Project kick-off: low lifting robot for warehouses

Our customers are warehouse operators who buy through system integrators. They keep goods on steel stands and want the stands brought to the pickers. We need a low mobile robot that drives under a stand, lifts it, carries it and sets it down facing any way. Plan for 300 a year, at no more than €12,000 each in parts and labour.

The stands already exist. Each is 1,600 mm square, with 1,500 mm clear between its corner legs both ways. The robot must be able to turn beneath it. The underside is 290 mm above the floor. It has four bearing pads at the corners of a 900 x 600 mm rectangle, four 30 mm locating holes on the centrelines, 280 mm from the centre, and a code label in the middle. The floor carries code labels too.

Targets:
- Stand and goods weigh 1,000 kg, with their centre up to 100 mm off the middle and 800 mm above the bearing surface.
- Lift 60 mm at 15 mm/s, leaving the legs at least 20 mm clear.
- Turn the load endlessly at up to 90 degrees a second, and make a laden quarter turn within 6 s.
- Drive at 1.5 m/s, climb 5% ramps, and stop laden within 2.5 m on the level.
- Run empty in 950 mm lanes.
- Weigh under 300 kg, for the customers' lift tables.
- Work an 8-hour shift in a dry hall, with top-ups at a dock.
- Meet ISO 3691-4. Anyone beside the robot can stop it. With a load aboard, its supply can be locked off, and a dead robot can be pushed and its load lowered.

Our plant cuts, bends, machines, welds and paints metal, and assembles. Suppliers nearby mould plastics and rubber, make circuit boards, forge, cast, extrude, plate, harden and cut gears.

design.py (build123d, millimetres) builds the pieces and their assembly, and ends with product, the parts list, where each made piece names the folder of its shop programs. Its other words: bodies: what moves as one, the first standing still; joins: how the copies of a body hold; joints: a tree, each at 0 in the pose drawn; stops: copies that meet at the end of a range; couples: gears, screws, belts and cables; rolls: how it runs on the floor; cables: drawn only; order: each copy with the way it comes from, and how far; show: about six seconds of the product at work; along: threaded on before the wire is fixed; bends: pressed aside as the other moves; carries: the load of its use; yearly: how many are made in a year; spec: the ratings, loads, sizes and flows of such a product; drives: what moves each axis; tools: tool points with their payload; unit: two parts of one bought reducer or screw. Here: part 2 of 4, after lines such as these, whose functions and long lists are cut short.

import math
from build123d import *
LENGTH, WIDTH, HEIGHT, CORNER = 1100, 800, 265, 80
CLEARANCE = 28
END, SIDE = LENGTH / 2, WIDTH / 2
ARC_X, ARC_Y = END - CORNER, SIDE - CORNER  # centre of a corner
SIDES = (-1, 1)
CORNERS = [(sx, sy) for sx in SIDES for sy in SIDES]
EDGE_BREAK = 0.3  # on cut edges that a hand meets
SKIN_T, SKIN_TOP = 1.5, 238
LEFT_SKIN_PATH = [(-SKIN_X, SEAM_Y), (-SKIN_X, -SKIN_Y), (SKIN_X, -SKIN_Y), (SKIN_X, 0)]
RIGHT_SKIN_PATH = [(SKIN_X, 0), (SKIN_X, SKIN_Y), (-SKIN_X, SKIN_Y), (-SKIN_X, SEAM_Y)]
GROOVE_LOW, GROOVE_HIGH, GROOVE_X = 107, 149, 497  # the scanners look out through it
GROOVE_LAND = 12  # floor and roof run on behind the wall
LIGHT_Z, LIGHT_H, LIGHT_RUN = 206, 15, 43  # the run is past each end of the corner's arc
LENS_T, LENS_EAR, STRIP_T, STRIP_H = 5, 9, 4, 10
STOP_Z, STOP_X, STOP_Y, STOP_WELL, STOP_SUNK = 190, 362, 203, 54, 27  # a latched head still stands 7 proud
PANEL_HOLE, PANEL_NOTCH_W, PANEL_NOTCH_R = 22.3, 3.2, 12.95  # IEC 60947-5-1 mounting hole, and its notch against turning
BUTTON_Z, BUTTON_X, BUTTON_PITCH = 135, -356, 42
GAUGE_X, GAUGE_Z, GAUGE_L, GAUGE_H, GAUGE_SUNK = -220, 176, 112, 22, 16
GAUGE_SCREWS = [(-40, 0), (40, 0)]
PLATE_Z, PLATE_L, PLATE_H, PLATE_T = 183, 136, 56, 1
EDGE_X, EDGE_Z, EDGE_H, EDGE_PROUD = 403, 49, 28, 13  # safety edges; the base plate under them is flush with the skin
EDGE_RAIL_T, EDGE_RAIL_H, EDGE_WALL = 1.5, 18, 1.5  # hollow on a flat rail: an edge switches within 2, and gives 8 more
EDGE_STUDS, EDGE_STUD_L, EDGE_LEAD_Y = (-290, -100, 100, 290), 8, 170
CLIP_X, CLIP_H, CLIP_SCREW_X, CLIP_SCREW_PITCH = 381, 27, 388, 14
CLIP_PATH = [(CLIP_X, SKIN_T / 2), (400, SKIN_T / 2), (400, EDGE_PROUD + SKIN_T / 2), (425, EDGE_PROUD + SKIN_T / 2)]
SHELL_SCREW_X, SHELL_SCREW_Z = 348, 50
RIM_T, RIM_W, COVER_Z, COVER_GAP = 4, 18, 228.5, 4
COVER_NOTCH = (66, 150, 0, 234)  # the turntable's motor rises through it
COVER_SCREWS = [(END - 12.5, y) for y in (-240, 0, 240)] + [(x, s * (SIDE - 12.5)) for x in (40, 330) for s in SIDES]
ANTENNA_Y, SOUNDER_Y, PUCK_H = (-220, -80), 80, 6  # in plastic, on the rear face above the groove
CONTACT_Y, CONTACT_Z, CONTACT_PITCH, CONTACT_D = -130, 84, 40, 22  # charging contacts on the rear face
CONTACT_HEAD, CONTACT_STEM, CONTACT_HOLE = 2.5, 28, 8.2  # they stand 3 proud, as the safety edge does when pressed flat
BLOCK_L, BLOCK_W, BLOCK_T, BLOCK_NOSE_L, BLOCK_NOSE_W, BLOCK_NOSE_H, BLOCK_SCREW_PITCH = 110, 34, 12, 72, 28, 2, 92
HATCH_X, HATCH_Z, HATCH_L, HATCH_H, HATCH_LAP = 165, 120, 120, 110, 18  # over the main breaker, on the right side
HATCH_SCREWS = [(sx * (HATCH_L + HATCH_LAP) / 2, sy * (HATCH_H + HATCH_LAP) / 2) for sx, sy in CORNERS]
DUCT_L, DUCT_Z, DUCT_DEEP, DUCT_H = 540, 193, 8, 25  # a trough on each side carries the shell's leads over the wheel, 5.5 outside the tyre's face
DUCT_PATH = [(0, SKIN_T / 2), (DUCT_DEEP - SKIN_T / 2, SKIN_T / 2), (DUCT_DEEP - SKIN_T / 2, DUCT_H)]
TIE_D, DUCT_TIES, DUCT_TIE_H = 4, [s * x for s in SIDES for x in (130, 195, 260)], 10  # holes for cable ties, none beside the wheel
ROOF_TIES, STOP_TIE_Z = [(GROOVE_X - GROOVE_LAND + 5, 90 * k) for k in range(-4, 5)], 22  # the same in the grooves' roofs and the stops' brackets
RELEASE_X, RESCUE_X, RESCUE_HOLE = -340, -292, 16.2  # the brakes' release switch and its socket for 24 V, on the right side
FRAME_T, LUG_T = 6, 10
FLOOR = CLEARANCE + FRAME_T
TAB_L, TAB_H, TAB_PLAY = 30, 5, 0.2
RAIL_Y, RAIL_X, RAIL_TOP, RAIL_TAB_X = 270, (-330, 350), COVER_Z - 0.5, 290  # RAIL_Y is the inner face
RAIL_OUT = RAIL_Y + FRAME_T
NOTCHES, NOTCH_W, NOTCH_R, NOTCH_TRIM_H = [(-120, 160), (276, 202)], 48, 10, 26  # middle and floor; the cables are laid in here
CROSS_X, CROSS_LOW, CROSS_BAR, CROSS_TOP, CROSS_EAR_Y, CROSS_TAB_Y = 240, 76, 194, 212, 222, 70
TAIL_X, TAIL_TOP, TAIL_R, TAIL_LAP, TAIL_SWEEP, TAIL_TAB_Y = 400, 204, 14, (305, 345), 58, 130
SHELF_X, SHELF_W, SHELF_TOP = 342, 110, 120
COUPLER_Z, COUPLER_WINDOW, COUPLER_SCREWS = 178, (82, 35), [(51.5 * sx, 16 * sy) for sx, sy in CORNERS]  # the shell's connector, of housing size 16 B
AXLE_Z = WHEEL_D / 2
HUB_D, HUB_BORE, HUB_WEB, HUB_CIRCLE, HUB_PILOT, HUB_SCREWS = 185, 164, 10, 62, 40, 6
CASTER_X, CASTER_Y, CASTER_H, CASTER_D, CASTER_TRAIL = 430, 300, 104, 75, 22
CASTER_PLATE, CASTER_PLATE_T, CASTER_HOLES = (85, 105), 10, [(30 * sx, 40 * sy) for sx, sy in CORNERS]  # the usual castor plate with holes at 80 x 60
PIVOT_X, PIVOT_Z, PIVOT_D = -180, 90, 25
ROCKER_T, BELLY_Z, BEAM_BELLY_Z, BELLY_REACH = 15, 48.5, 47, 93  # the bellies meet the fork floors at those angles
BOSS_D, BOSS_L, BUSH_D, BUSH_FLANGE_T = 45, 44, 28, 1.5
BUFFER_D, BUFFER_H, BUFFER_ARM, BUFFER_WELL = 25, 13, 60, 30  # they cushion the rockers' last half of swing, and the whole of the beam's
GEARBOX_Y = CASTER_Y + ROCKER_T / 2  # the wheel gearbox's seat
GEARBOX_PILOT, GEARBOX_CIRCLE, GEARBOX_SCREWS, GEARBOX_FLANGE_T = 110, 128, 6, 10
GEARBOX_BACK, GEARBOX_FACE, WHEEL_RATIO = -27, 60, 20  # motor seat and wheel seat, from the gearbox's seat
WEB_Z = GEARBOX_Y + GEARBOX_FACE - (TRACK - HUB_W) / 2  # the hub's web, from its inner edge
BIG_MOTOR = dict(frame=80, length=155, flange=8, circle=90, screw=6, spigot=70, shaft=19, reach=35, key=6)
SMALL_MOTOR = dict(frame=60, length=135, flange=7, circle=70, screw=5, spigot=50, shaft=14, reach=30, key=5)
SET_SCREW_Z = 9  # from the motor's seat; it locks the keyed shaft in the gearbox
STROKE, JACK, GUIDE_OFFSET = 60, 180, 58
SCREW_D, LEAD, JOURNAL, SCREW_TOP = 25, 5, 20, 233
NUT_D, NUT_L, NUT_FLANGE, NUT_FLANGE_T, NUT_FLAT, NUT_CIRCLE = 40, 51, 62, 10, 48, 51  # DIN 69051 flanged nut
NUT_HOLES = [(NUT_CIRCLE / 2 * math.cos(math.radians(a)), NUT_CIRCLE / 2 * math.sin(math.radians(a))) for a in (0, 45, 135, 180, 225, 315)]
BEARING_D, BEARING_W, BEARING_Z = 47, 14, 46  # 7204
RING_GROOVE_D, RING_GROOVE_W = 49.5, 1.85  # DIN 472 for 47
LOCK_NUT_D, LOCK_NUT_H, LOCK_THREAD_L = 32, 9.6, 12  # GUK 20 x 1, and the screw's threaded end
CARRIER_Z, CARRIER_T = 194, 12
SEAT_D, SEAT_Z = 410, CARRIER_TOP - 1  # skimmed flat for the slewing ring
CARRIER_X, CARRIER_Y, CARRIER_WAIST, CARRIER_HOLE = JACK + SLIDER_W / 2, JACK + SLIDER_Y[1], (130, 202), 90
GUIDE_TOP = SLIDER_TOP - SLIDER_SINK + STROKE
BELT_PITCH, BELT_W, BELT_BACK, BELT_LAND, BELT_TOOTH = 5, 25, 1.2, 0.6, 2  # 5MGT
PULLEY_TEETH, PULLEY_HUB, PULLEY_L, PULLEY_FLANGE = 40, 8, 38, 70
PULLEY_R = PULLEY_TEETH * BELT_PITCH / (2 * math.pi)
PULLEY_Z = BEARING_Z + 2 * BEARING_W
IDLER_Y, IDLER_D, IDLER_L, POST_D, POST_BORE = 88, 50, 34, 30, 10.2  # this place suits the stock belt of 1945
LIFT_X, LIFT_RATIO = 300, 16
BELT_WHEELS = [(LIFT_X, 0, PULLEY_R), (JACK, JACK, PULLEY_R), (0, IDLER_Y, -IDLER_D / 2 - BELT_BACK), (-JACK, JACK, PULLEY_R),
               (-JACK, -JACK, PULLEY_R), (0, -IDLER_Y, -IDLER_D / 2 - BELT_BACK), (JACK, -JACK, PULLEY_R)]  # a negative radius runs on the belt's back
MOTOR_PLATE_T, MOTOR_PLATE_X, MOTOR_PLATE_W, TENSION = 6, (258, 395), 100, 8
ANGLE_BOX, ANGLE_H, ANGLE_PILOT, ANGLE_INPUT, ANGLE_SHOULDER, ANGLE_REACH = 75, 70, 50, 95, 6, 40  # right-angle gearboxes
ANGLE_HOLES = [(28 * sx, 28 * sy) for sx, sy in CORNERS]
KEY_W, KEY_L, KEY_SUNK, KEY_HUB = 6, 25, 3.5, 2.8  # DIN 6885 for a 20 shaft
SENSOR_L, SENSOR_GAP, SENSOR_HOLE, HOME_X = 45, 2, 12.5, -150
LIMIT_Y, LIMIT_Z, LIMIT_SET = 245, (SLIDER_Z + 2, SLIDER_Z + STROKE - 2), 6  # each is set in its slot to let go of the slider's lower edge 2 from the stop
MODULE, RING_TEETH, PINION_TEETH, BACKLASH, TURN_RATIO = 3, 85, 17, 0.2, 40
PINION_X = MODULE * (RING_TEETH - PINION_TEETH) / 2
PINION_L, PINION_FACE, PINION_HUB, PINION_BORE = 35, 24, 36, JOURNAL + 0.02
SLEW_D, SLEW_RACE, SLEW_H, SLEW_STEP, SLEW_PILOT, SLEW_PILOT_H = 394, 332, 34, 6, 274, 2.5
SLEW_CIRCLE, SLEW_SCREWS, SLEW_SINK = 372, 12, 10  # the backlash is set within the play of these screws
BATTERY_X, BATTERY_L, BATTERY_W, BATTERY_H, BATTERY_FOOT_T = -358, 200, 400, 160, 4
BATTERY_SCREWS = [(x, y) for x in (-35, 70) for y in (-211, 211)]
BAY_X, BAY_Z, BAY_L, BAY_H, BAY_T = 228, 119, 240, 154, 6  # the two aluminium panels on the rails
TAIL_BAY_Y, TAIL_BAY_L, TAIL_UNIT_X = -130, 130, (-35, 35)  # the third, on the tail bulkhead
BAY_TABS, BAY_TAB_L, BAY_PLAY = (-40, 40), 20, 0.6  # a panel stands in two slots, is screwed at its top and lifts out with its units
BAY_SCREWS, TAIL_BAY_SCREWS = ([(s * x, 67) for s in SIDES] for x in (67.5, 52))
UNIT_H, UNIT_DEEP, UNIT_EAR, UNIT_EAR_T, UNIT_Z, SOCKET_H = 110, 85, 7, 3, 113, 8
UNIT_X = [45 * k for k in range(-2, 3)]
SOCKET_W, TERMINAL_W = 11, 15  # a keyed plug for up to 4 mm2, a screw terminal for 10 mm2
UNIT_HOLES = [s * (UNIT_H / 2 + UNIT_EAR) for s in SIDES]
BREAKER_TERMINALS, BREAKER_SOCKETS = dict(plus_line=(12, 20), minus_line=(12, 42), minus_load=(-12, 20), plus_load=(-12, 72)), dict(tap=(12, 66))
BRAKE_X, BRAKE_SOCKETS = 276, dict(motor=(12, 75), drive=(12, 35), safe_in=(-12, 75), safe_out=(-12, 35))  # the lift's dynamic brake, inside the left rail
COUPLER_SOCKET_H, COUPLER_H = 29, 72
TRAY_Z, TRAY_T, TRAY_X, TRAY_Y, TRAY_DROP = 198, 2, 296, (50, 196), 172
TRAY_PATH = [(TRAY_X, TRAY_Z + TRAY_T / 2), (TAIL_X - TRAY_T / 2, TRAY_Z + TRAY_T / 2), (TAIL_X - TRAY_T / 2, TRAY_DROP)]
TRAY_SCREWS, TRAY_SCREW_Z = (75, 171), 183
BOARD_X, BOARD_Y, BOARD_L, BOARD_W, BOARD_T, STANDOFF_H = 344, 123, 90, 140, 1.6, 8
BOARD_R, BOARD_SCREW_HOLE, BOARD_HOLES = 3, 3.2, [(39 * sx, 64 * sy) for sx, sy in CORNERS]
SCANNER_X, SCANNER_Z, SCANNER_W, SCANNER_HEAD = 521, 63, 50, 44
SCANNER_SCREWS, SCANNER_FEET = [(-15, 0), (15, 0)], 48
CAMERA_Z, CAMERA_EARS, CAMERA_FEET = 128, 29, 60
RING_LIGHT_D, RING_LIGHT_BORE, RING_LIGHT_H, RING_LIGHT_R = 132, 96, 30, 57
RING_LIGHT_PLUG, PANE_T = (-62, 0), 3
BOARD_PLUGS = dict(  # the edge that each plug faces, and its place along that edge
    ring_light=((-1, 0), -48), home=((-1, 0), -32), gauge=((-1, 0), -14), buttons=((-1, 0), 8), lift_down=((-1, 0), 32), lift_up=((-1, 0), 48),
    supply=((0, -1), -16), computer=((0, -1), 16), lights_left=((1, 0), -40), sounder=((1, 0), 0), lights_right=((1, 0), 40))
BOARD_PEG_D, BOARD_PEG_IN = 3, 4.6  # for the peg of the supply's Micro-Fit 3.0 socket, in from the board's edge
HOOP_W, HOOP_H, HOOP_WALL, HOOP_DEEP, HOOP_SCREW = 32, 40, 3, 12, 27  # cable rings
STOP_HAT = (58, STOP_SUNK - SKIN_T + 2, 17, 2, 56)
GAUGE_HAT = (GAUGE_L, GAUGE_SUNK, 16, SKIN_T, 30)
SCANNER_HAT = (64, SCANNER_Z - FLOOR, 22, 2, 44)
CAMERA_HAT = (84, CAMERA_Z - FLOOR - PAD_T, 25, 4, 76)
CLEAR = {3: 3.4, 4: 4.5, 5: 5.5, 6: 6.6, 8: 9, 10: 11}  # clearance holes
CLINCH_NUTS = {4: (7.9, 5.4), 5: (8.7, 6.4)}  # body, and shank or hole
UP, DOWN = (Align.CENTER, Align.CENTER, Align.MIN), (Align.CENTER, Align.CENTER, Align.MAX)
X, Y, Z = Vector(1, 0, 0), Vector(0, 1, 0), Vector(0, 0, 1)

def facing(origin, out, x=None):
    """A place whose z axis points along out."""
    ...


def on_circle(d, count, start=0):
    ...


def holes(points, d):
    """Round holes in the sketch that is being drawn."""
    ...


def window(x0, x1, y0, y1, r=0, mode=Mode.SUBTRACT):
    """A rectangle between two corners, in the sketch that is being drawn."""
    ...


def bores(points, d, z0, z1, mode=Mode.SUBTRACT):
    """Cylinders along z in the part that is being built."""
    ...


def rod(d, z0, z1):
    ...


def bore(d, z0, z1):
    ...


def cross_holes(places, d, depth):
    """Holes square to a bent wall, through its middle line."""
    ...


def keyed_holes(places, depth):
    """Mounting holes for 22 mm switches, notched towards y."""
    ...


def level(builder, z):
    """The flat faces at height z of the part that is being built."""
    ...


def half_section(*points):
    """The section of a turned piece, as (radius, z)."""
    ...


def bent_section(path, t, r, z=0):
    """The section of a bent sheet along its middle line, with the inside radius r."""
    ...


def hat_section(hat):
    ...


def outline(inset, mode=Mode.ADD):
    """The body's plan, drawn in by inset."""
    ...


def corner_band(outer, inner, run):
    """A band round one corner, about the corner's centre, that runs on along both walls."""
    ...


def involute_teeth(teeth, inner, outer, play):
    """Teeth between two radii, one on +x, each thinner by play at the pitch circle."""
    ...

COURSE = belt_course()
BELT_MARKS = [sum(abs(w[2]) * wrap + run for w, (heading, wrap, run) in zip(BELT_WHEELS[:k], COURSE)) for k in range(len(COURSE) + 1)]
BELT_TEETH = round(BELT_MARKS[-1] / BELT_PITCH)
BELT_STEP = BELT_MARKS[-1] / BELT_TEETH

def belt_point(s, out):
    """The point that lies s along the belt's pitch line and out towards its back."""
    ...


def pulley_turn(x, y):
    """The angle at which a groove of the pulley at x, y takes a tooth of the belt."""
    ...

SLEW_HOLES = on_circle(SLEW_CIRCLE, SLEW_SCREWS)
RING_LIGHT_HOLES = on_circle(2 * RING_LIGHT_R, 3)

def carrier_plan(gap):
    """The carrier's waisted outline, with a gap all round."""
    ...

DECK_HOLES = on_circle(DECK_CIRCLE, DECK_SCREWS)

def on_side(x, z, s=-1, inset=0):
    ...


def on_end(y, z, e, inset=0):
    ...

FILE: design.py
BUTTONS = [on_side(BUTTON_X + k * BUTTON_PITCH, BUTTON_Z) for k in (-1, 0, 1)]
STOP_WELLS = [on_end(STOP_Y, STOP_Z, -1), on_side(-STOP_X, STOP_Z), on_side(STOP_X, STOP_Z)]
STOP_WELLS += [on_end(STOP_Y, STOP_Z, 1), on_side(-STOP_X, STOP_Z, 1), on_side(STOP_X, STOP_Z, 1)]
HATCH, RELEASE, RESCUE = on_side(HATCH_X, HATCH_Z, 1), on_side(RELEASE_X, BUTTON_Z, 1) * Rot(0, 0, 180), on_side(RESCUE_X, BUTTON_Z, 1)
PUCKS = [on_end(y, STOP_Z, 1) for y in (*ANTENNA_Y, SOUNDER_Y)]
SHELL_SCREWS = [on_side(e * SHELL_SCREW_X, SHELL_SCREW_Z, s) for e, s in CORNERS]
CLIP_SCREWS = [on_side(e * CLIP_SCREW_X, EDGE_Z + k * CLIP_SCREW_PITCH / 2, s) for e, s in CORNERS for k in SIDES]


def skin(path):
    """A length of the skin, with the openings that both ends and both sides have."""
    slant = math.asin((GROOVE_X - ARC_X) / (CORNER - SKIN_T))
    mouth = [(ARC_X, ARC_Y), (ARC_X + 150 * math.sin(slant), ARC_Y + 150 * math.cos(slant)), (LENGTH, ARC_Y + 150 * math.cos(slant))]
    with BuildPart() as wall:
        extrude(bent_section(path, SKIN_T, CORNER - SKIN_T, CLEARANCE), amount=SKIN_TOP - CLEARANCE, dir=Z)
        for e in SIDES:
            with BuildSketch(Plane.XY.offset(CLEARANCE)):  # here it stands on the base plate
                window(*sorted((e * (EDGE_X - 1.5), e * LENGTH)), -WIDTH, WIDTH, mode=Mode.ADD)
            extrude(amount=FRAME_T, mode=Mode.SUBTRACT)
            with BuildSketch(Plane.XY.offset(GROOVE_LOW)):
                Polygon(*[(e * x, y) for x, y in mouth + [(x, -y) for x, y in mouth[::-1]]][::-e], align=None)
            extrude(amount=GROOVE_HIGH - GROOVE_LOW, dir=Z, mode=Mode.SUBTRACT)
            cross_holes([on_end(y, EDGE_Z, e) for y in EDGE_STUDS], CLEAR[4], 4 * SKIN_T)
            cross_holes([on_end(e * EDGE_LEAD_Y, EDGE_Z, e)], 11, 4 * SKIN_T)
        with BuildSketch(Plane.XY.offset(LIGHT_Z)):
            for e, s in CORNERS:
                window(*sorted((e * (ARC_X - LIGHT_RUN), e * LENGTH)), *sorted((s * (ARC_Y - LIGHT_RUN), s * WIDTH)), mode=Mode.ADD)
        extrude(amount=LIGHT_H / 2 + 0.2, both=True, mode=Mode.SUBTRACT)
        cross_holes(STOP_WELLS, STOP_WELL, 4 * SKIN_T)
        cross_holes(SHELL_SCREWS, CLEAR[8] + 1, 4 * SKIN_T)
        cross_holes(CLIP_SCREWS, 2.7, 4 * SKIN_T)
        cross_holes(PUCKS, PANEL_HOLE, 4 * SKIN_T)
    return wall.part


def brushed_edges(wall):
    """The edges of a skin that hands meet: top and skirt on both faces; outside, the lips of the grooves and the wide openings"""
    outside = lambda p: math.hypot(max(abs(p.X) - ARC_X, 0), max(abs(p.Y) - ARC_Y, 0)) > CORNER - 0.01
    along = lambda *heights: [e for z in heights for face in level(wall, z) for e in face.edges() if e.length > 2 * SKIN_T]
    openings = [wire for face in wall.faces().filter_by(GeomType.PLANE) for wire in face.inner_wires() if wire.length > 3 * STOP_WELL]
    return along(CLEARANCE, SKIN_TOP) + [e for e in along(GROOVE_LOW, GROOVE_HIGH) + [e for wire in openings for e in wire.edges()] if outside(e @ 0.5)]


def make_left_skin(brushed=True):
    with BuildPart() as left:
        add(skin(LEFT_SKIN_PATH))
        cross_holes(BUTTONS, PANEL_HOLE, 4 * SKIN_T)
        with Locations(on_side(GAUGE_X, GAUGE_Z)):
            Box(GAUGE_L, GAUGE_H, 4 * SKIN_T, mode=Mode.SUBTRACT)
        cross_holes([on_end(CONTACT_Y + s * BLOCK_SCREW_PITCH / 2, CONTACT_Z, 1) for s in SIDES], CLEAR[5], 4 * SKIN_T)
        with BuildSketch(Plane(on_end(CONTACT_Y, CONTACT_Z, 1))):
            RectangleRounded(BLOCK_NOSE_L + 0.6, BLOCK_NOSE_W + 0.6, 5)
        extrude(amount=2 * SKIN_T, both=True, mode=Mode.SUBTRACT)
        if brushed:
            chamfer(brushed_edges(left), EDGE_BREAK)
    return left.part


def make_right_skin(brushed=True):
    with BuildPart() as right:
        add(skin(RIGHT_SKIN_PATH))
        with BuildSketch(Plane(HATCH)):
            RectangleRounded(HATCH_L, HATCH_H, 8)
        extrude(amount=2 * SKIN_T, both=True, mode=Mode.SUBTRACT)
        cross_holes([HATCH * Pos(at) for at in HATCH_SCREWS], CLINCH_NUTS[4][1], 4 * SKIN_T)
        keyed_holes([RELEASE], 4 * SKIN_T)
        cross_holes([RESCUE], RESCUE_HOLE, 4 * SKIN_T)
        if brushed:
            chamfer(brushed_edges(right), EDGE_BREAK)
    return right.part


def make_service_hatch():
    """Behind it the main breaker is reset or locked off, with deck and load in place"""
    with BuildPart() as hatch:
        with BuildSketch():
            RectangleRounded(HATCH_L + 2 * HATCH_LAP, HATCH_H + 2 * HATCH_LAP, HATCH_LAP / 2)
            holes(HATCH_SCREWS, CLEAR[4])
        extrude(amount=SKIN_T)
    return hatch.part


def groove_plan():
    with BuildSketch() as plan:
        outline(SKIN_T)
        window(GROOVE_X - GROOVE_LAND, LENGTH, -WIDTH, WIDTH, mode=Mode.INTERSECT)
    return plan.sketch


def make_groove_roof():
    with BuildPart() as roof:
        extrude(groove_plan(), amount=SKIN_T)
        bores(ROOF_TIES, TIE_D, 0, SKIN_T)
    return roof.part


def make_groove_floor():
    with BuildPart() as floor:
        extrude(groove_plan(), amount=SKIN_T)
        bores([(SCANNER_X, 0)], SCANNER_HEAD + 6, 0, SKIN_T)
    return floor.part


def make_groove_wall():
    reach = ARC_Y + math.sqrt((CORNER - SKIN_T) ** 2 - (GROOVE_X - ARC_X) ** 2)
    with BuildPart() as wall:
        with BuildSketch():
            window(-reach, reach, GROOVE_LOW, GROOVE_HIGH, mode=Mode.ADD)
        extrude(amount=SKIN_T)
    return wall.part


def make_shell_rim():
    """The ledge for a top cover"""
    with BuildPart() as rim:
        with BuildSketch():
            outline(SKIN_T)
            outline(SKIN_T + RIM_W, Mode.SUBTRACT)
            window(0.5, LENGTH, -WIDTH, WIDTH, mode=Mode.INTERSECT)
            holes(COVER_SCREWS, 4)
        extrude(amount=RIM_T)
    return rim.part


def cover(*notches):
    """One half of what closes the body round the carrier"""
    with BuildPart() as sheet:
        with BuildSketch() as plan:
            outline(SKIN_T + 3)
            add(carrier_plan(COVER_GAP), mode=Mode.SUBTRACT)
            for notch in notches:
                window(*notch)
            fillet([v for v in plan.vertices() if abs(v.X) < CROSS_X], 8)
            window(0.5, LENGTH, -WIDTH, WIDTH, mode=Mode.INTERSECT)
            holes(COVER_SCREWS, CLEAR[4] + 0.5)
        extrude(amount=SKIN_T)
    return sheet.part


def make_top_cover():
    return cover()


def make_rear_top_cover():
    return cover(COVER_NOTCH)


def make_stop_bracket():
    with BuildPart() as bracket:
        extrude(hat_section(STOP_HAT), amount=STOP_HAT[4], dir=Z)
        keyed_holes([Pos(0, STOP_HAT[1], 0) * Rot(90, 0, 0)], 4 * STOP_HAT[3])
        cross_holes([facing((0, STOP_HAT[1] / 2, s * STOP_TIE_Z), X) for s in SIDES], TIE_D, 2 * STOP_HAT[0])
    return bracket.part


def make_gauge_pocket():
    with BuildPart() as pocket:
        extrude(hat_section(GAUGE_HAT), amount=GAUGE_HAT[4], dir=Z)
        cross_holes([facing((x, GAUGE_HAT[1], z), Y) for x, z in GAUGE_SCREWS], CLEAR[3], 4 * SKIN_T)
        cross_holes([facing((0, GAUGE_HAT[1], 0), Y)], 12, 4 * SKIN_T)
    return pocket.part


def make_cable_duct():
    """Its floor is welded to the skin at x = 0, with y up; the leads are laid in from above and tied to its wall"""
    with BuildPart() as duct:
        extrude(bent_section(DUCT_PATH, SKIN_T, SKIN_T, -DUCT_L / 2), amount=DUCT_L, dir=Z)
        fillet(duct.edges().filter_by(Axis.X).group_by(Axis.Y)[-1], 5)
        cross_holes([facing((DUCT_DEEP, DUCT_TIE_H, at), X) for at in DUCT_TIES], TIE_D, 4 * SKIN_T)
    return duct.part


def make_edge_clip():
    with BuildPart() as clip:
        extrude(bent_section(CLIP_PATH, SKIN_T, SKIN_T, -CLIP_H / 2), amount=CLIP_H, dir=Z)
        cross_holes([facing((CLIP_SCREW_X, 0, k * CLIP_SCREW_PITCH / 2), Y) for k in SIDES], 3.8, 4 * SKIN_T)
    return clip.part


def make_light_lens():
    inner = CORNER - SKIN_T
    with BuildPart() as lens:
        extrude(corner_band(inner, inner - LENS_T, LIGHT_RUN + LENS_EAR), amount=LIGHT_H)  # its ears lie behind the skin
        extrude(corner_band(CORNER + 0.3, inner - 1, LIGHT_RUN - 2), amount=LIGHT_H)
    return lens.part


def make_number_plate():
    with BuildPart() as plate:
        with BuildSketch():
            RectangleRounded(PLATE_L, PLATE_H, 1)
        extrude(amount=PLATE_T)
    return plate.part


# ================================================================ carriers of the electrics
CONTACTS = [(s * CONTACT_PITCH / 2, 0) for s in SIDES]
BLOCK_SCREWS = [(s * BLOCK_SCREW_PITCH / 2, 0) for s in SIDES]


def make_contact_block():
    with BuildPart() as block:
        with BuildSketch():
            RectangleRounded(BLOCK_L, BLOCK_W, 4)
        extrude(amount=-BLOCK_T)
        with BuildSketch():
            RectangleRounded(BLOCK_NOSE_L, BLOCK_NOSE_W, 5)
        extrude(amount=BLOCK_NOSE_H)
        bores(CONTACTS, CONTACT_HOLE, -BLOCK_T, BLOCK_NOSE_H)
        bores(BLOCK_SCREWS, 5, -BLOCK_T, 0)
    return block.part


def make_charging_contact():
    with BuildPart() as contact:
        rod(CONTACT_D, 0, CONTACT_HEAD)
        rod(8, 0, -CONTACT_STEM)
        chamfer([contact.edges().sort_by(Axis.Z)[k] for k in (0, -1)], 1)
    return contact.part


def unit_holes(places):
    return [(x, UNIT_Z + z - BAY_Z) for x in places for z in UNIT_HOLES]


def panel(length, units, screws):
    with BuildPart() as plate:
        with BuildSketch():
            RectangleRounded(length, BAY_H, 6)
            for at in BAY_TABS:
                window(at - BAY_TAB_L / 2, at + BAY_TAB_L / 2, FLOOR - TAB_H - BAY_Z, 0, 2, Mode.ADD)
            holes(screws, CLEAR[6])
            holes(unit_holes(units), 4)
        extrude(amount=BAY_T)
    return plate.part


def make_electrics_panel():
    return panel(BAY_L, UNIT_X, BAY_SCREWS)


def make_computer_panel():
    return panel(TAIL_BAY_L, TAIL_UNIT_X, TAIL_BAY_SCREWS)


def make_board_tray():
    """Drawn with y up and z across the robot."""
    with BuildPart() as tray:
        extrude(bent_section(TRAY_PATH, TRAY_T, TRAY_T, -TRAY_Y[1]), amount=TRAY_Y[1] - TRAY_Y[0], dir=Z)
        cross_holes([facing((BOARD_X + x, TRAY_Z, -BOARD_Y - y), Y) for x, y in BOARD_HOLES], 4.2, 4 * TRAY_T)
        cross_holes([facing((TAIL_X, TRAY_SCREW_Z, -y), X) for y in TRAY_SCREWS], CLINCH_NUTS[5][1], 4 * TRAY_T)
    return tray.part


def make_io_board():
    with BuildPart() as board:
        with BuildSketch():
            RectangleRounded(BOARD_L, BOARD_W, BOARD_R)
            holes(BOARD_HOLES, BOARD_SCREW_HOLE)
            holes([(BOARD_PLUGS["supply"][1], BOARD_PEG_IN - BOARD_W / 2)], BOARD_PEG_D)
        extrude(amount=BOARD_T)
    return board.part


def make_scanner_bracket():
    with BuildPart() as bracket:
        extrude(hat_section(SCANNER_HAT), amount=SCANNER_HAT[4], dir=Z)
        cross_holes([facing((x, SCANNER_HAT[1], z), Y) for x, z in SCANNER_SCREWS], CLEAR[4], 4 * SCANNER_HAT[3])
        cross_holes([facing((s * SCANNER_FEET, 0, 0), Y) for s in SIDES], CLEAR[5], 4 * SCANNER_HAT[3])
    return bracket.part


def make_camera_bracket():
    with BuildPart() as bracket:
        extrude(hat_section(CAMERA_HAT), amount=CAMERA_HAT[4], dir=Z)
        cross_holes([facing((x, CAMERA_HAT[1], z), Y) for x, z in on_circle(2 * CAMERA_EARS, 4)], 4, 4 * CAMERA_HAT[3])
        cross_holes([facing((s * CAMERA_FEET, 0, 0), Y) for s in SIDES], CLEAR[5], 4 * CAMERA_HAT[3])
    return bracket.part


# ================================================================ bought: fasteners and machine parts
HEADS = {3: (5.5, 2.5), 4: (7, 3), 5: (8.5, 4), 6: (10, 5), 8: (13, 6), 10: (16, 8)}  # ISO 4762: head, key
DOMES = {3: (5.7, 1.65, 2), 4: (7.6, 2.2, 2.5), 5: (9.5, 2.75, 3), 6: (10.5, 3.3, 4), 8: (14, 4.4, 5), 10: (17.5, 5.5, 6)}  # ISO 7380: head, height, key


def make_socket_screw(d, length):
    head, key = HEADS[d]
    with BuildPart() as screw:
        rod(head, 0, d)
        rod(d, 0, -length)
        chamfer([screw.edges().sort_by(Axis.Z)[k] for k in (0, -1)], d / 12)
        with BuildSketch(Plane.XY.offset(d)):
            RegularPolygon(key / 2, 6, major_radius=False)
        extrude(amount=-0.55 * d, mode=Mode.SUBTRACT)
    return screw.part


def make_button_screw(d, length):
    head, high, key = DOMES[d]
    with BuildPart() as screw:
        with BuildSketch(Plane.XZ):
            with BuildLine():
                Polyline((0.65 * key, high), (0, high), (0, -length), (0.4 * d, -length), (d / 2, 0.1 * d - length), (d / 2, 0), (head / 2, 0), (head / 2, 0.15 * high))
                RadiusArc((head / 2, 0.15 * high), (0.65 * key, high), -0.6 * head)
            make_face()
        revolve(axis=Axis.Z)
        with BuildSketch(Plane.XY.offset(high)):
            RegularPolygon(key / 2, 6, major_radius=False)
        extrude(amount=-0.6 * high, mode=Mode.SUBTRACT)
    return screw.part


def make_tapping_screw():
    with BuildPart() as screw:
        revolve(half_section((0, -9.5), (0.35, -9.5), (1.75, -6.7), (1.75, 0), (3.3, 0), (3.3, 1.7), (2.2, 2.9), (0, 2.9)), Axis.Z)
        with Locations((0, 0, 2.9)):
            for turn in (0, 90):
                Box(3.6, 0.8, 3, rotation=(0, 0, turn), mode=Mode.SUBTRACT)
    return screw.part


def make_ring(outer, inner, high):
    """Washers, standoffs and other plain rings."""
    with BuildPart() as ring:
        rod(outer, 0, high)
        bore(inner, 0, high)
    return ring.part


def make_nut(thread, flats, high):
    with BuildPart() as nut:
        with BuildSketch():
            RegularPolygon(flats / 2, 6, major_radius=False)
            holes([(0, 0)], thread)
        extrude(amount=high)
    return nut.part


def make_clinch_nut(d):
    body, shank = CLINCH_NUTS[d]
    with BuildPart() as nut:
        rod(body, 0, 2)
        rod(shank, -0.9, 0)
        bore(d, -0.9, 2)
    return nut.part


def make_dowel():
    with BuildPart() as dowel:
        rod(6, 0, 16)
        chamfer(dowel.edges().filter_by(GeomType.CIRCLE), 0.6)
    return dowel.part


def make_key():
    with BuildPart() as key:
        with BuildSketch():
            SlotOverall(KEY_L, KEY_W)
        extrude(amount=KEY_W)
    return key.part


def make_shaft_circlip():
    with BuildPart() as ring:
        with BuildSketch():
            with Locations((0, 0.6)):
                Circle(14.35)
            window(-6.1, 6.1, -15.4, -8, 1, Mode.ADD)
            holes([(0, 0)], 23.9)
            window(-2.1, 2.1, -20, 0)
            holes([(-4.1, -13.6), (4.1, -13.6)], 2)
        extrude(amount=1.2)
    return ring.part


def make_bore_circlip():
    with BuildPart() as ring:
        with BuildSketch():
            Circle(RING_GROOVE_D / 2)
            holes([(0, -0.9)], RING_GROOVE_D - 7)
            window(-8.6, 8.6, -22.6, -17.6, 1, Mode.ADD)
            window(-3.65, 3.65, -30, 0)
            holes([(-6.1, -20), (6.1, -20)], 2.5)
        extrude(amount=1.75)
    return ring.part


def make_pivot_bush():
    with BuildPart() as bush:
        rod(BUSH_D, -15, 0)
        rod(35, 0, BUSH_FLANGE_T)
        bore(PIVOT_D, -15, BUSH_FLANGE_T)
    return bush.part


def make_lock_nut():
    """The collar at its lower end holds the nylon insert; a socket drives it by its four slots."""
    outer = LOCK_NUT_D / 2
    with BuildPart() as nut:
        revolve(half_section((JOURNAL / 2, 0), (13.5, 0), (13.5, 3), (outer, 3), (outer, LOCK_NUT_H - 1.7), (13, LOCK_NUT_H), (JOURNAL / 2, LOCK_NUT_H)), Axis.Z)
        with PolarLocations(outer, 4):
            Box(4, 4, 20, mode=Mode.SUBTRACT)
    return nut.part


def make_bearing_inner_ring():
    with BuildPart() as ring:
        revolve(half_section((JOURNAL / 2, 0), (14.3, 0), (14.3, 3), (18, 3), (20.5, 7), (18, 11), (14.3, 11), (14.3, BEARING_W), (JOURNAL / 2, BEARING_W)), Axis.Z)
    return ring.part


def make_bearing_outer_ring():
    with BuildPart() as ring:
        revolve(half_section((19, 0), (BEARING_D / 2, 0), (BEARING_D / 2, BEARING_W), (19, BEARING_W), (19, 9.5), (20.55, 7), (19, 4.5)), Axis.Z)
    return ring.part


def make_buffer():
    with BuildPart() as buffer:
        rod(BUFFER_D, 0, BUFFER_H)
        rod(6, 0, -FRAME_T)
    return buffer.part


def make_caster_plate():
    with BuildPart() as plate:
        with BuildSketch():
            RectangleRounded(*CASTER_PLATE, 10)
            holes(CASTER_HOLES, CLEAR[8])
        extrude(amount=-CASTER_PLATE_T)
        rod(30, -10, -17)  # king pin, with the ball race as its head
        rod(56, -15, -20)
    return plate.part


def make_caster_fork():
    axle = CASTER_D / 2 - CASTER_H
    with BuildPart() as fork:
        rod(76, -10.2, -25)
        with BuildSketch(Plane.XZ):
            Polygon((-30, -24), (CASTER_TRAIL - 14, axle - 8), (CASTER_TRAIL + 16, axle), (34, -24), align=None)
            with Locations((CASTER_TRAIL, axle)):
                Circle(17)
            holes([(CASTER_TRAIL, axle)], 15.06)
        extrude(amount=8, both=True)
        bore(30.1, -10, -15)
        bore(56.1, -14.95, -20.05)
    return fork.part


def make_caster_wheels():
    with BuildPart() as wheels:
        for s in SIDES:
            rod(CASTER_D, s * 8.2, s * 33.2)
        fillet(wheels.edges().filter_by(GeomType.CIRCLE), 3)
        for s in SIDES:
            bore(52, s * 30, s * 34)
        rod(15, -33, 33)
    return wheels.part


def keyway(z):
    """The keyway for a DIN 6885 key in a 20 shaft along z, towards +x."""
    with BuildSketch(Plane((JOURNAL / 2 - KEY_SUNK, 0, z), Z, X)) as slot:
        SlotOverall(KEY_L, KEY_W)
    return slot.sketch


def make_ball_screw():
    """Origin at the shoulder, on the pulley."""
    with BuildPart() as screw:
        rod(SCREW_D, 0, SCREW_TOP - PULLEY_Z - PULLEY_L)
        rod(JOURNAL, 0, -PULLEY_L - 2 * BEARING_W - LOCK_THREAD_L)
        chamfer([screw.edges().sort_by(Axis.Z)[k] for k in (0, -1)], 1)
        extrude(keyway(-PULLEY_L / 2), amount=KEY_W, mode=Mode.SUBTRACT)
    return screw.part


def make_ball_nut():
    with BuildPart() as nut:
        with BuildSketch():
            Circle(NUT_FLANGE / 2)
            Rectangle(2 * NUT_FLANGE, NUT_FLAT, mode=Mode.INTERSECT)
            holes(NUT_HOLES, CLEAR[6])
        extrude(amount=-NUT_FLANGE_T)
        rod(NUT_D - 0.02, 0, NUT_L - NUT_FLANGE_T)
        bore(SCREW_D, -NUT_L, NUT_L)
    return nut.part

def make_pulley():
    crest = PULLEY_R - BELT_LAND
    with BuildPart() as pulley:
        with BuildSketch(Plane.XY.offset(PULLEY_HUB)):
            Circle(crest)
            with PolarLocations(crest, PULLEY_TEETH):
                Rectangle(2 * BELT_TOOTH + 0.3, 3.2, mode=Mode.SUBTRACT)
        extrude(amount=PULLEY_L - PULLEY_HUB)
        rod(PULLEY_FLANGE, PULLEY_HUB, PULLEY_HUB + 1.5)
        rod(PULLEY_FLANGE, PULLEY_L - 1.5, PULLEY_L)
        rod(28, 0, PULLEY_HUB)
        bore(JOURNAL + 0.02, 0, PULLEY_L)
        Box(JOURNAL / 2 + KEY_HUB, KEY_W, PULLEY_L, align=(Align.MIN, Align.CENTER, Align.MIN), mode=Mode.SUBTRACT)
    return pulley.part


def make_belt():
    tooth = [(-1.5, -BELT_LAND), (-1, -BELT_LAND - BELT_TOOTH), (1, -BELT_LAND - BELT_TOOTH), (1.5, -BELT_LAND)]
    with BuildPart() as belt:
        with BuildLine() as back:
            for start, end, wheel, (heading, wrap, run) in zip(BELT_MARKS, BELT_MARKS[1:], BELT_WHEELS, COURSE):
                ThreePointArc(*[belt_point(start + abs(wheel[2]) * wrap * k / 2, BELT_BACK) for k in range(3)])
                Line(belt_point(end - run, BELT_BACK), belt_point(end, BELT_BACK))
        teeth = Wire.make_polygon([belt_point((k + 0.5) * BELT_STEP + along, out) for k in range(BELT_TEETH) for along, out in tooth])
        extrude(Face(back.wire(), [teeth]), amount=BELT_W, dir=Z, clean=False)
    return belt.part


def make_idler_sleeve():
    """The inner rings of its two bearings, on their spacer."""
    with BuildPart() as sleeve:
        rod(18, 0, IDLER_L)
        rod(26, 6, IDLER_L - 6)
        bore(10.1, 0, IDLER_L)
    return sleeve.part


def make_idler_roller():
    with BuildPart() as roller:
        rod(IDLER_D, 2, IDLER_L - 2)
        bore(20, 0, IDLER_L)
        bore(26.1, 5.95, IDLER_L - 5.95)
    return roller.part


# ================================================================ bought: motors, gearboxes and the slewing ring
def motor_holes(motor):
    return on_circle(motor["circle"], 4, 45)


def motor_socket(motor, side):
    """Middle of a plug's mouth: power and brake at -x, encoder at +x, both facing the shaft's end."""
    return side * 9.5, motor["frame"] / 2 + 6, 30 - motor["length"]


def make_motor_case(motor):
    """Flange, stator, brake and encoder cap; the flange's face lies on z = 0."""
    frame, length = motor["frame"], motor["length"]
    with BuildPart() as case:
        with BuildSketch():
            Rectangle(frame, frame)
            Circle(0.665 * frame, mode=Mode.INTERSECT)
            holes(motor_holes(motor), CLEAR[motor["screw"]])
        extrude(amount=-motor["flange"])
        with BuildSketch(Plane.XY.offset(-motor["flange"])) as section:
            Rectangle(frame, frame)
            chamfer(section.vertices(), frame - math.sqrt(2) * (motor["circle"] / 2 - motor["screw"] - 1))
        extrude(amount=motor["flange"] - length)
        chamfer(case.edges().group_by(Axis.Z)[0], 2)
        for seam in (0.55, 0.8):
            revolve(half_section((frame / 2 - 1, -seam * length), (frame, -seam * length), (frame, 1 - seam * length), (frame / 2 - 1, 1 - seam * length)), Axis.Z, mode=Mode.SUBTRACT)
        rod(motor["spigot"], 0, 3)
        with Locations(*[motor_socket(motor, s) for s in SIDES]):
            Box(13, 12, 22, align=DOWN)
        bore(motor["shaft"] + 0.06, 3, 10 - length)
        bore(0.5 * frame + 1, -16, -0.5 * length)  # air gap
        bore(0.6 * frame + 1, -0.62 * length, -0.62 * length - 5)  # brake
    return case.part


def make_motor_rotor(motor):
    """Keyed shaft with its magnets and its brake disc."""
    frame, length = motor["frame"], motor["length"]
    with BuildPart() as rotor:
        rod(motor["shaft"], motor["reach"], 11 - length)
        rod(0.5 * frame, -16.1, 0.1 - 0.5 * length)
        rod(0.6 * frame, -0.62 * length - 0.5, -0.62 * length - 4.5)
        with Locations((motor["shaft"] / 2, 0, motor["reach"] - 2)):
            Box(4, motor["key"], 20, align=DOWN)
    return rotor.part


def set_screw_place(motor):
    """The set screw's top face, opposite the key."""
    return facing((-motor["shaft"] / 2 - 5, 0, SET_SCREW_Z), -X)


def set_screw_way(motor, d):
    with Locations(set_screw_place(motor) * Pos(0, 0, -6)):
        Cylinder(d / 2, 60, align=UP, mode=Mode.SUBTRACT)


def make_set_screw():
    with BuildPart() as screw:
        rod(5, 0, -5)
        chamfer(screw.edges().sort_by(Axis.Z)[0], 0.75)
        with BuildSketch():
            RegularPolygon(1.25, 6, major_radius=False)
        extrude(amount=-2, mode=Mode.SUBTRACT)
    return screw.part


def make_gearbox_input(motor, length):
    """The sun shaft, bored for the motor; z = 0 is the motor's seat and the shaft runs towards +z."""
    with BuildPart() as hub:
        rod(motor["shaft"] + 12, 4, length)
        bore(motor["shaft"] + 0.02, 4, motor["reach"] + 1)
        with Locations((0, 0, 4)):
            Box(motor["shaft"] / 2 + 2.3, motor["key"], motor["reach"] - 3, align=(Align.MIN, Align.CENTER, Align.MIN), mode=Mode.SUBTRACT)
        set_screw_way(motor, 5)
    return hub.part


def make_wheel_gearbox_housing():
    with BuildPart() as housing:
        rod(GEARBOX_PILOT - 3, GEARBOX_BACK, -ROCKER_T)
        rod(GEARBOX_PILOT - 0.03, -ROCKER_T, 0)
        rod(GEARBOX_CIRCLE + 16, 0, GEARBOX_FLANGE_T)
        rod(100, GEARBOX_FLANGE_T, GEARBOX_FACE - 8)
        bores(on_circle(GEARBOX_CIRCLE, GEARBOX_SCREWS), CLEAR[8], 0, GEARBOX_FLANGE_T)
        bores(motor_holes(BIG_MOTOR), 6, GEARBOX_BACK, GEARBOX_BACK + 16)
        bore(BIG_MOTOR["spigot"] + 0.04, GEARBOX_BACK, GEARBOX_BACK + 4)
        bore(BIG_MOTOR["shaft"] + 12.1, GEARBOX_BACK, 30)
        bore(88.1, 29.9, 40.1)
        bore(80.1, 40, GEARBOX_FACE)
        with Locations((0, 0, GEARBOX_BACK)):
            set_screw_way(BIG_MOTOR, 5.5)
    return housing.part


def make_wheel_gearbox_output():
    with BuildPart() as output:
        rod(88, 30, 40)
        rod(80, 40, GEARBOX_FACE)
        rod(HUB_PILOT - 0.03, GEARBOX_FACE, GEARBOX_FACE + 6)
        bores(on_circle(HUB_CIRCLE, HUB_SCREWS), 8, GEARBOX_FACE - 14, GEARBOX_FACE)
    return output.part


ANGLE_MOTOR = facing((0, ANGLE_INPUT, -ANGLE_H / 2), -Y, -Z)  # the motor's seat on a right-angle gearbox; the plugs are towards +x


def make_angle_gearbox_housing():
    """Its mounting face lies on z = 0, the output points up and the motor lies along +y."""
    with BuildPart() as housing:
        Box(ANGLE_BOX, ANGLE_BOX, ANGLE_H, align=DOWN)
        chamfer(housing.edges().filter_by(Axis.Z), 4)
        rod(ANGLE_PILOT - 0.03, 0, 3)
        with Locations(ANGLE_MOTOR):
            Box(64, 64, 15, align=UP)
            Cylinder(31, ANGLE_INPUT - ANGLE_BOX / 2, align=UP)  # planetary stage
            bores(motor_holes(SMALL_MOTOR), 5, 0, 13)
            bore(SMALL_MOTOR["spigot"] + 0.04, 0, 4)
            bore(SMALL_MOTOR["shaft"] + 12.1, 0, ANGLE_INPUT)
            set_screw_way(SMALL_MOTOR, 5.5)
        bores(ANGLE_HOLES, 6, -16, 0)
        bore(44.1, -ANGLE_H + 8, -7.9)
        bore(28.1, -8, 3)
    return housing.part


def make_angle_gearbox_output():
    with BuildPart() as output:
        rod(44, -ANGLE_H + 8.1, -8)
        rod(28, -8, ANGLE_SHOULDER)
        rod(JOURNAL, ANGLE_SHOULDER, ANGLE_REACH)
        chamfer(output.edges().sort_by(Axis.Z)[-1], 1)
        extrude(keyway((ANGLE_SHOULDER + ANGLE_REACH) / 2), amount=KEY_W, mode=Mode.SUBTRACT)
        bore(8, ANGLE_REACH - 17, ANGLE_REACH)
    return output.part


def make_slewing_outer_ring():
    race, ball = SLEW_RACE / 2 + 0.25, (SLEW_H + SLEW_STEP) / 2
    with BuildPart() as ring:
        revolve(half_section((race, 0), (SLEW_D / 2, 0), (SLEW_D / 2, SLEW_H - 1), (SLEW_D / 2 - 1, SLEW_H), (race, SLEW_H), (race, ball + 8), (race + 8, ball), (race, ball - 8)), Axis.Z)
        bores(SLEW_HOLES, CLEAR[8], 0, SLEW_H)
        bores(SLEW_HOLES, 14, SLEW_H - SLEW_SINK, SLEW_H)
    return ring.part


def make_slewing_inner_ring():
    race, ball, top, pitch = SLEW_RACE / 2 - 0.25, (SLEW_H + SLEW_STEP) / 2, SLEW_H + SLEW_STEP, MODULE * RING_TEETH / 2
    root, pilot = pitch + 1.25 * MODULE, SLEW_PILOT / 2
    with BuildPart() as ring:
        revolve(half_section((pitch - MODULE, SLEW_STEP), (race, SLEW_STEP), (race, ball - 8), (race + 0.4, ball - 8), (race + 8.4, ball), (race + 0.4, ball + 8), (race, ball + 8), (race, top),
                             (pilot, top), (pilot, top + SLEW_PILOT_H - 0.5), (pilot - 0.5, top + SLEW_PILOT_H), (root + 1, top + SLEW_PILOT_H), (root + 1, SLEW_H), (pitch - MODULE, SLEW_H)), Axis.Z)
        extrude(involute_teeth(RING_TEETH, pitch - 0.8 * MODULE, root, -BACKLASH / 2), amount=top, dir=Z, mode=Mode.SUBTRACT)
        bores(DECK_HOLES, 10, top - 21, top)
        bores([(HOME_X, 0)], 20, SLEW_STEP, SLEW_STEP + 6)  # the home sensor's mark
    return ring.part


# ================================================================ bought: electrics
def make_unit(thick, sockets, ribs=0, terminals=None):
    """A housed module that stands on a panel (z = 0) by two ears, with its keyed plugs and its terminals on top (+y)."""
    with BuildPart() as unit:
        Box(thick, UNIT_H, UNIT_DEEP, align=UP)
        fillet(unit.edges().group_by(Axis.Z)[-1], 2)
        with BuildSketch():
            RectangleRounded(20, UNIT_H + 4 * UNIT_EAR - 2, 3)
            holes([(0, y) for y in UNIT_HOLES], CLEAR[4])
        extrude(amount=UNIT_EAR_T)
        for row, wide in ((sockets, SOCKET_W), (terminals or {}, TERMINAL_W)):
            for x, z in row.values():
                with Locations((x, (UNIT_H + SOCKET_H) / 2, z)):
                    Box(wide, SOCKET_H, wide)
        if ribs:
            with Locations(*[(thick / 2, 0, 12 + 9 * k) for k in range(ribs)]):
                Box(12, UNIT_H - 12, 5, mode=Mode.SUBTRACT)
    return unit.part


def make_breaker():
    with BuildPart() as breaker:
        add(make_unit(40, BREAKER_SOCKETS, terminals=BREAKER_TERMINALS))
        with Locations((0, 0, UNIT_DEEP)):
            Box(30, 44, 5, align=UP)
            Box(24, 8, 14, align=UP)  # its handle, which faces the hatch
        cross_holes([facing((0, 0, UNIT_DEEP + 9.5), Y)], 5, 10)  # for a padlock
    return breaker.part


def make_shell_socket():
    """It stands on z = 0, and its insert reaches back through the tail bulkhead."""
    wide, high = COUPLER_WINDOW
    with BuildPart() as socket:
        with BuildSketch():
            RectangleRounded(113, 43, 4)
            holes(COUPLER_SCREWS, CLEAR[4])
        extrude(amount=4)
        Box(wide + 8, high + 6, COUPLER_SOCKET_H, align=UP)
        Box(wide - 1, high - 1, FRAME_T, align=DOWN)
        with Locations((0, 0, COUPLER_SOCKET_H)):
            Box(wide, high, 16, align=DOWN, mode=Mode.SUBTRACT)
        with Locations(*[(s * (wide / 2 + 6), 0, 14) for s in SIDES]):
            Box(6, 18, 26, align=UP)  # locking levers
    return socket.part


def make_shell_plug():
    wide, high = COUPLER_WINDOW
    with BuildPart() as plug:
        with Locations((0, 0, COUPLER_SOCKET_H)):
            Box(wide + 6, high + 6, COUPLER_H - COUPLER_SOCKET_H, align=UP)
            fillet(plug.edges().filter_by(Axis.Z), 4)
            Box(wide - 0.4, high - 0.4, 15, align=DOWN)
        chamfer(plug.edges().group_by(Axis.Z)[0], 1)
    return plug.part


BATTERY_PLUGS = dict(switch=-180, charge_plus=-150, charge_minus=-120, data=-90, minus=140, plus=170)  # along y, on its top, facing aft


def make_battery():
    with BuildPart() as battery:
        Box(BATTERY_L, BATTERY_W, BATTERY_H, align=UP)
        fillet(battery.edges().filter_by(Axis.Z), 6)
        with BuildSketch():
            window(BATTERY_SCREWS[0][0] - 15, BATTERY_SCREWS[-1][0] + 15, BATTERY_SCREWS[0][1] - 10, BATTERY_SCREWS[-1][1] + 10, 4, Mode.ADD)
            holes(BATTERY_SCREWS, CLEAR[6])
        extrude(amount=BATTERY_FOOT_T)
        with Locations(*[(10, y, BATTERY_H) for y in BATTERY_PLUGS.values()]):
            Box(30, 18, 20, align=(Align.MAX, Align.CENTER, Align.MIN))
        with BuildSketch(Plane.YZ.offset(-55)):  # handles
            for y in (-100, 100):
                window(y - 55, y + 55, BATTERY_H - 20, BATTERY_H + 30, 12, Mode.ADD)
                window(y - 47, y + 47, BATTERY_H - 12, BATTERY_H + 23, 6)
        extrude(amount=6, both=True)
    return battery.part


def make_scanner():
    with BuildPart() as scanner:
        Box(SCANNER_W, SCANNER_W, GROOVE_LOW - SCANNER_Z - 4, align=UP)
        fillet(scanner.edges().filter_by(Axis.Z), 6)
        rod(SCANNER_HEAD, 0, GROOVE_HIGH - SCANNER_Z - 4)
        chamfer(scanner.edges().sort_by(Axis.Z)[-1], 2)
        bores([(y, x) for x, y in SCANNER_SCREWS], 4, 0, 9)
        with Locations((SCANNER_W / 2, 0, 20)):
            Box(16, 14, 14)  # plug
    return scanner.part


def make_camera():
    with BuildPart() as camera:
        Box(44, 44, 38, align=UP)
        fillet(camera.edges().filter_by(Axis.Z), 4)
        with BuildSketch():
            RectangleRounded(2 * CAMERA_EARS + 12, 24, 4)
            holes(on_circle(2 * CAMERA_EARS, 2), CLEAR[4])
        extrude(amount=3)
        rod(30, 38, 58)
        rod(44, 56, 66)  # lamps round the lens
        bore(22, 62, 66)
        with Locations((0, 22, 20)):
            Box(12, 16, 12)  # plug
    return camera.part


def make_ring_light():
    inner, outer = RING_LIGHT_BORE / 2, RING_LIGHT_D / 2
    with BuildPart() as light:
        revolve(half_section((inner, 0), (outer, 0), (outer, RING_LIGHT_H), (outer - 5, RING_LIGHT_H), (outer - 6, RING_LIGHT_H - 8), (inner + 3, RING_LIGHT_H - 14), (inner, RING_LIGHT_H - 14)), Axis.Z)
        bores(on_circle(2 * inner + 14, 12), 4, RING_LIGHT_H - 14, RING_LIGHT_H - 9, Mode.ADD)  # lamps
        bores(RING_LIGHT_HOLES, 4, 0, 12)
        bores([RING_LIGHT_PLUG], 7, CARRIER_Z - 2 - SEAT_Z - PANE_T, 0, Mode.ADD)  # plug
    return light.part


def make_sensor():
    """Its face lies on z = 0 and looks along +z."""
    with BuildPart() as sensor:
        rod(12, 0, 6 - SENSOR_L)
        rod(9, 0, -SENSOR_L)
    return sensor.part


def switch_lug():
    """What keeps a 22 mm switch from turning in its notched hole."""
    Box(PANEL_NOTCH_W - 0.2, PANEL_NOTCH_R - 0.25, 1.2, align=(Align.CENTER, Align.MIN, Align.MAX))


def make_stop_body():
    with BuildPart() as body:
        rod(29.5, 0, 11)
        fillet(body.edges().group_by(Axis.Z)[-1], 1.2)
        rod(22, 0, -13)
        switch_lug()
        bore(18.3, 5, 11)
    return body.part


def make_stop_head():
    with BuildPart() as head:
        rod(40, 20, 39)
        fillet(head.edges().filter_by(GeomType.CIRCLE), 1.5)
        bores(on_circle(42.6, 16), 5, 20, 39)  # flutes, to twist it by
        rod(18, 10.2, 21)
    return head.part


def make_stop_nut():
    with BuildPart() as nut:
        with BuildSketch():
            Circle(14.5)
            holes(on_circle(29, 12), 2.9)
            holes([(0, 0)], 22)
        extrude(amount=6)
    return nut.part


def make_stop_contacts():
    with BuildPart() as contacts:
        with Locations((0, 0, -13)):
            Box(29.5, 29.5, 6, align=DOWN)
        fillet(contacts.edges().filter_by(Axis.Z), 2)
        with Locations((-5, 0, -19), (5, 0, -19)):
            Box(9.7, 38, 28, align=DOWN)
    return contacts.part


def make_release_body():
    with BuildPart() as body:
        rod(30, 0, 9)
        chamfer(body.edges().group_by(Axis.Z)[-1], 1.5)
        rod(22, 0, -13)
        switch_lug()
        bore(19.2, 2, 9)
    return body.part


def make_release_lock():
    """The key is drawn out."""
    with BuildPart() as lock:
        rod(19, 2, 10)
        chamfer(lock.edges().group_by(Axis.Z)[-1], 0.6)
        with Locations((0, 0, 10)):
            Box(2, 8, 6, align=DOWN, mode=Mode.SUBTRACT)
    return lock.part


def make_rescue_socket():
    """Its flange lies behind the skin, under z = 0."""
    with BuildPart() as socket:
        rod(16, 11.5, -7.5)
        rod(19, 0, -2.5)
        bore(13.2, 2, 11.5)
        bores(on_circle(7.6, 2), 2, 2, 9, Mode.ADD)  # pins
    return socket.part


def make_button_body():
    with BuildPart() as body:
        rod(25, 0, 2.2)
        chamfer(body.edges().sort_by(Axis.Z)[-1], 0.8)
        rod(22, 0, -16)
        rod(20, 0, -30)
        with Locations((0, 0, -30)):
            Box(16, 8, 5, align=DOWN)  # plug
        bore(21, 1.2, 2.2)
        bore(12.2, -3.4, 2.2)
    return body.part


def make_button_cap():
    with BuildPart() as cap:
        rod(12, -0.3, 2.5)
        fillet(cap.edges().sort_by(Axis.Z)[-1], 0.25)
    return cap.part


def make_panel_unit(d):
    """Antenna or sounder: a puck on a threaded M22 neck, with its plug behind."""
    with BuildPart() as puck:
        rod(d, 0, PUCK_H)
        fillet(puck.edges().sort_by(Axis.Z)[-1], PUCK_H / 2)
        rod(22, 0, -12)
        rod(10, 0, -20)
    return puck.part


def make_gauge():
    with BuildPart() as gauge:
        Box(GAUGE_L - 8, GAUGE_H - 1, 6, align=UP)
        with Locations((0, 0, 6)):
            Box(GAUGE_L - 20, GAUGE_H - 8, 1, mode=Mode.SUBTRACT)  # its window
        bores(GAUGE_SCREWS, 3, 0, 5.2)
        rod(10, 0, -10)  # plug
    return gauge.part


STRIP_R = CORNER - SKIN_T - LENS_T
STRIP_PLUGS = [(8 - LIGHT_RUN, STRIP_R - STRIP_T), (STRIP_R - STRIP_T, 8 - LIGHT_RUN)]


def make_light_strip():
    with BuildPart() as strip:
        extrude(corner_band(STRIP_R, STRIP_R - STRIP_T, LIGHT_RUN), amount=STRIP_H / 2, both=True)
        with Locations(*STRIP_PLUGS):
            Box(8, 8, 8)
    return strip.part


def edge_plan(proud, start=EDGE_X):
    with BuildSketch() as plan:
        outline(-proud)
        outline(0, Mode.SUBTRACT)
        window(start, LENGTH, -WIDTH, WIDTH, mode=Mode.INTERSECT)
    return plan.sketch


def make_edge_rail():
    with BuildPart() as rail:
        extrude(edge_plan(EDGE_RAIL_T), amount=EDGE_RAIL_H / 2, both=True)
        with Locations(*[facing((END, y, 0), -X) for y in EDGE_STUDS]):
            Cylinder(2, EDGE_STUD_L, align=UP)
        with Locations(facing((END, EDGE_LEAD_Y, 0), -X)):
            Cylinder(4.5, 8, align=UP)  # plug
    return rail.part


def make_edge_rubber():
    with BuildPart() as rubber:
        extrude(edge_plan(EDGE_PROUD), amount=EDGE_H / 2, both=True)
        crown = [e for e in rubber.edges() if abs(e.center().Z) > 1 and max(e.center().X - END, abs(e.center().Y) - SIDE, math.hypot(e.center().X - ARC_X, abs(e.center().Y) - ARC_Y) - CORNER if e.geom_type == GeomType.CIRCLE else 0) > EDGE_PROUD - 1]
        fillet(crown, 6)
        extrude(edge_plan(EDGE_RAIL_T), amount=EDGE_RAIL_H / 2, both=True, mode=Mode.SUBTRACT)
        extrude(edge_plan(EDGE_PROUD - EDGE_WALL, EDGE_X + 2 * EDGE_WALL), amount=EDGE_RAIL_H / 2, both=True, mode=Mode.SUBTRACT)  # the chamber, shut at both ends
    return rubber.part


def make_cable_lug():
    with BuildPart() as lug:
        with BuildSketch():
            Circle(7.5)
            window(-3.5, 3.5, 0, 14, mode=Mode.ADD)
            holes([(0, 0)], 8.4)
        extrude(amount=1)
        with Locations(facing((0, 12, 4), Y)):
            Cylinder(4, 12, align=UP)
    return lug.part


def make_notch_guard():
    """A length of edge trim, bent into a notch of a rail."""
    with BuildPart() as trim:
        for inside, half, mode in ((2, FRAME_T / 2 + 1.5, Mode.ADD), (0, FRAME_T / 2, Mode.SUBTRACT)):
            with BuildSketch():
                window(-NOTCH_W / 2 - 5, NOTCH_W / 2 + 5, -5, HEIGHT, NOTCH_R + 5, Mode.ADD)
                window(inside - NOTCH_W / 2, NOTCH_W / 2 - inside, inside, HEIGHT, NOTCH_R - inside)
                window(-NOTCH_W, NOTCH_W, NOTCH_TRIM_H, 2 * HEIGHT)
            extrude(amount=half, both=True, mode=mode)
    return trim.part


def make_cable_ring():
    """It stands on z = 0 and the cables run along y."""
    with BuildPart() as ring:
        with BuildSketch(Plane.XZ):
            window(-HOOP_W / 2 - HOOP_WALL, HOOP_W / 2 + HOOP_WALL, 0, HOOP_H + 2 * HOOP_WALL, 7, Mode.ADD)
            window(0, HOOP_SCREW + 7, 0, HOOP_WALL, mode=Mode.ADD)
            window(-HOOP_W / 2, HOOP_W / 2, HOOP_WALL, HOOP_H + HOOP_WALL, 4)
            window(-1, 1, HOOP_H, 2 * HOOP_H)  # the cables are sprung in here
        extrude(amount=HOOP_DEEP / 2, both=True)
        bores([(HOOP_SCREW, 0)], CLEAR[5], 0, HOOP_WALL)
    return ring.part


# ================================================================ places
FLIP = Rot(180, 0, 0)
INWARD = Rot(-90, 0, 0)  # stands a hat bracket on the inside of a wall


def lengthwise(y, t):
    """An upright plate along x, with its middle at y."""
    return Pos(0, y + t / 2, 0) * Plane.XZ.location


def crosswise(x, t):
    return Pos(x - t / 2, 0, 0) * Plane.YZ.location


def each(places, points, z, turn=Location()):
    """The same points, z above each of the places."""
    return [place * Pos(x, y, z) * turn for place in places for x, y in points]


def lifted(places, z, turn=Location()):
    return each(places, [(0, 0)], z, turn)


GROUND = [Location()]
ENDS = [Rot(0, 0, 180), Location()]
PIVOTS = [facing((PIVOT_X, s * CASTER_Y, PIVOT_Z), s * Y, X) for s in SIDES] + [facing((CASTER_X, 0, PIVOT_Z), X, Y)]
CASTERS = [Pos(sx * CASTER_X, sy * CASTER_Y, CASTER_H) for sx, sy in CORNERS]
AXLES = [facing((0, s * GEARBOX_Y, AXLE_Z), s * Y, -s * X) for s in SIDES]
WHEEL_MOTORS = lifted(AXLES, GEARBOX_BACK)
WHEELS = lifted(AXLES, GEARBOX_FACE - WEB_Z)
JACKS = [Pos(sx * JACK, sy * JACK) * Rot(0, 0, 90 - 90 * sy) for sx, sy in CORNERS]
GUIDES = each(JACKS, [(0, GUIDE_OFFSET)], 0)
SCREWS = [Pos(sx * JACK, sy * JACK, PULLEY_Z + PULLEY_L) * Rot(0, 0, pulley_turn(sx * JACK, sy * JACK)) for sx, sy in CORNERS]
ANGLE_BOXES = [Pos(LIFT_X, 0, SHELF_TOP + MOTOR_PLATE_T) * Rot(0, 180, 0), Pos(PINION_X, 0, CARRIER_Z)]  # lift, turntable
ANGLE_SHAFTS = [Pos(LIFT_X, 0, SHELF_TOP + MOTOR_PLATE_T) * Rot(0, 0, pulley_turn(LIFT_X, 0)) * FLIP, ANGLE_BOXES[1]]
SMALL_MOTORS = [box * ANGLE_MOTOR for box in ANGLE_BOXES]
KEY_SEAT = Plane((JOURNAL / 2 - KEY_SUNK, 0, 0), Z, X).location
CAPS = lifted(GUIDES, GUIDE_TOP) + [shaft * Pos(0, 0, ANGLE_SHOULDER + long) for shaft, long in zip(ANGLE_SHAFTS, (PULLEY_L, PINION_L))]
SENSORS = [facing((CARRIER_X + SENSOR_GAP, LIMIT_Y, z), -X) for z in LIMIT_Z] + [Pos(HOME_X, 0, SEAT_Z + SLEW_STEP - SENSOR_GAP)]
SENSOR_NUTS = [Pos(x, LIMIT_Y, z) * Rot(0, 90, 0) for z in LIMIT_Z for x in (CROSS_X - 4, CROSS_X + FRAME_T)] + [Pos(HOME_X, 0, z) for z in (CARRIER_Z - 4, SEAT_Z)]
STOPS = lifted(STOP_WELLS, -STOP_SUNK)
GAUGE = on_side(GAUGE_X, GAUGE_Z, inset=GAUGE_SUNK)
LIGHTS = [Pos(sx * ARC_X, sy * ARC_Y, LIGHT_Z) * Rot(0, 0, math.degrees(math.atan2(sy, sx)) - 45) for sx, sy in CORNERS]
EDGES = lifted(ENDS, EDGE_Z)
BLOCK = on_end(CONTACT_Y, CONTACT_Z, 1, SKIN_T)
LUGS = each([BLOCK], CONTACTS, -BLOCK_T - 4, FLIP)  # each between two nuts, so that no plastic lies in the joint
PANELS = [facing((BAY_X, s * RAIL_OUT, BAY_Z), s * Y, -s * X) for s in SIDES] + [facing((TAIL_X, TAIL_BAY_Y, BAY_Z), -X, -Y)]
DRIVE_UNITS, POWER_UNITS, TAIL_UNITS = [each([place], [(x, UNIT_Z - BAY_Z) for x in row], BAY_T) for place, row in zip(PANELS, (UNIT_X, UNIT_X[::-1], TAIL_UNIT_X))]
DRIVES, FUSE_BLOCK = DRIVE_UNITS[:4], DRIVE_UNITS[4]
DYNAMIC_BRAKE = facing((BRAKE_X, -RAIL_Y, UNIT_Z), Y, -X)
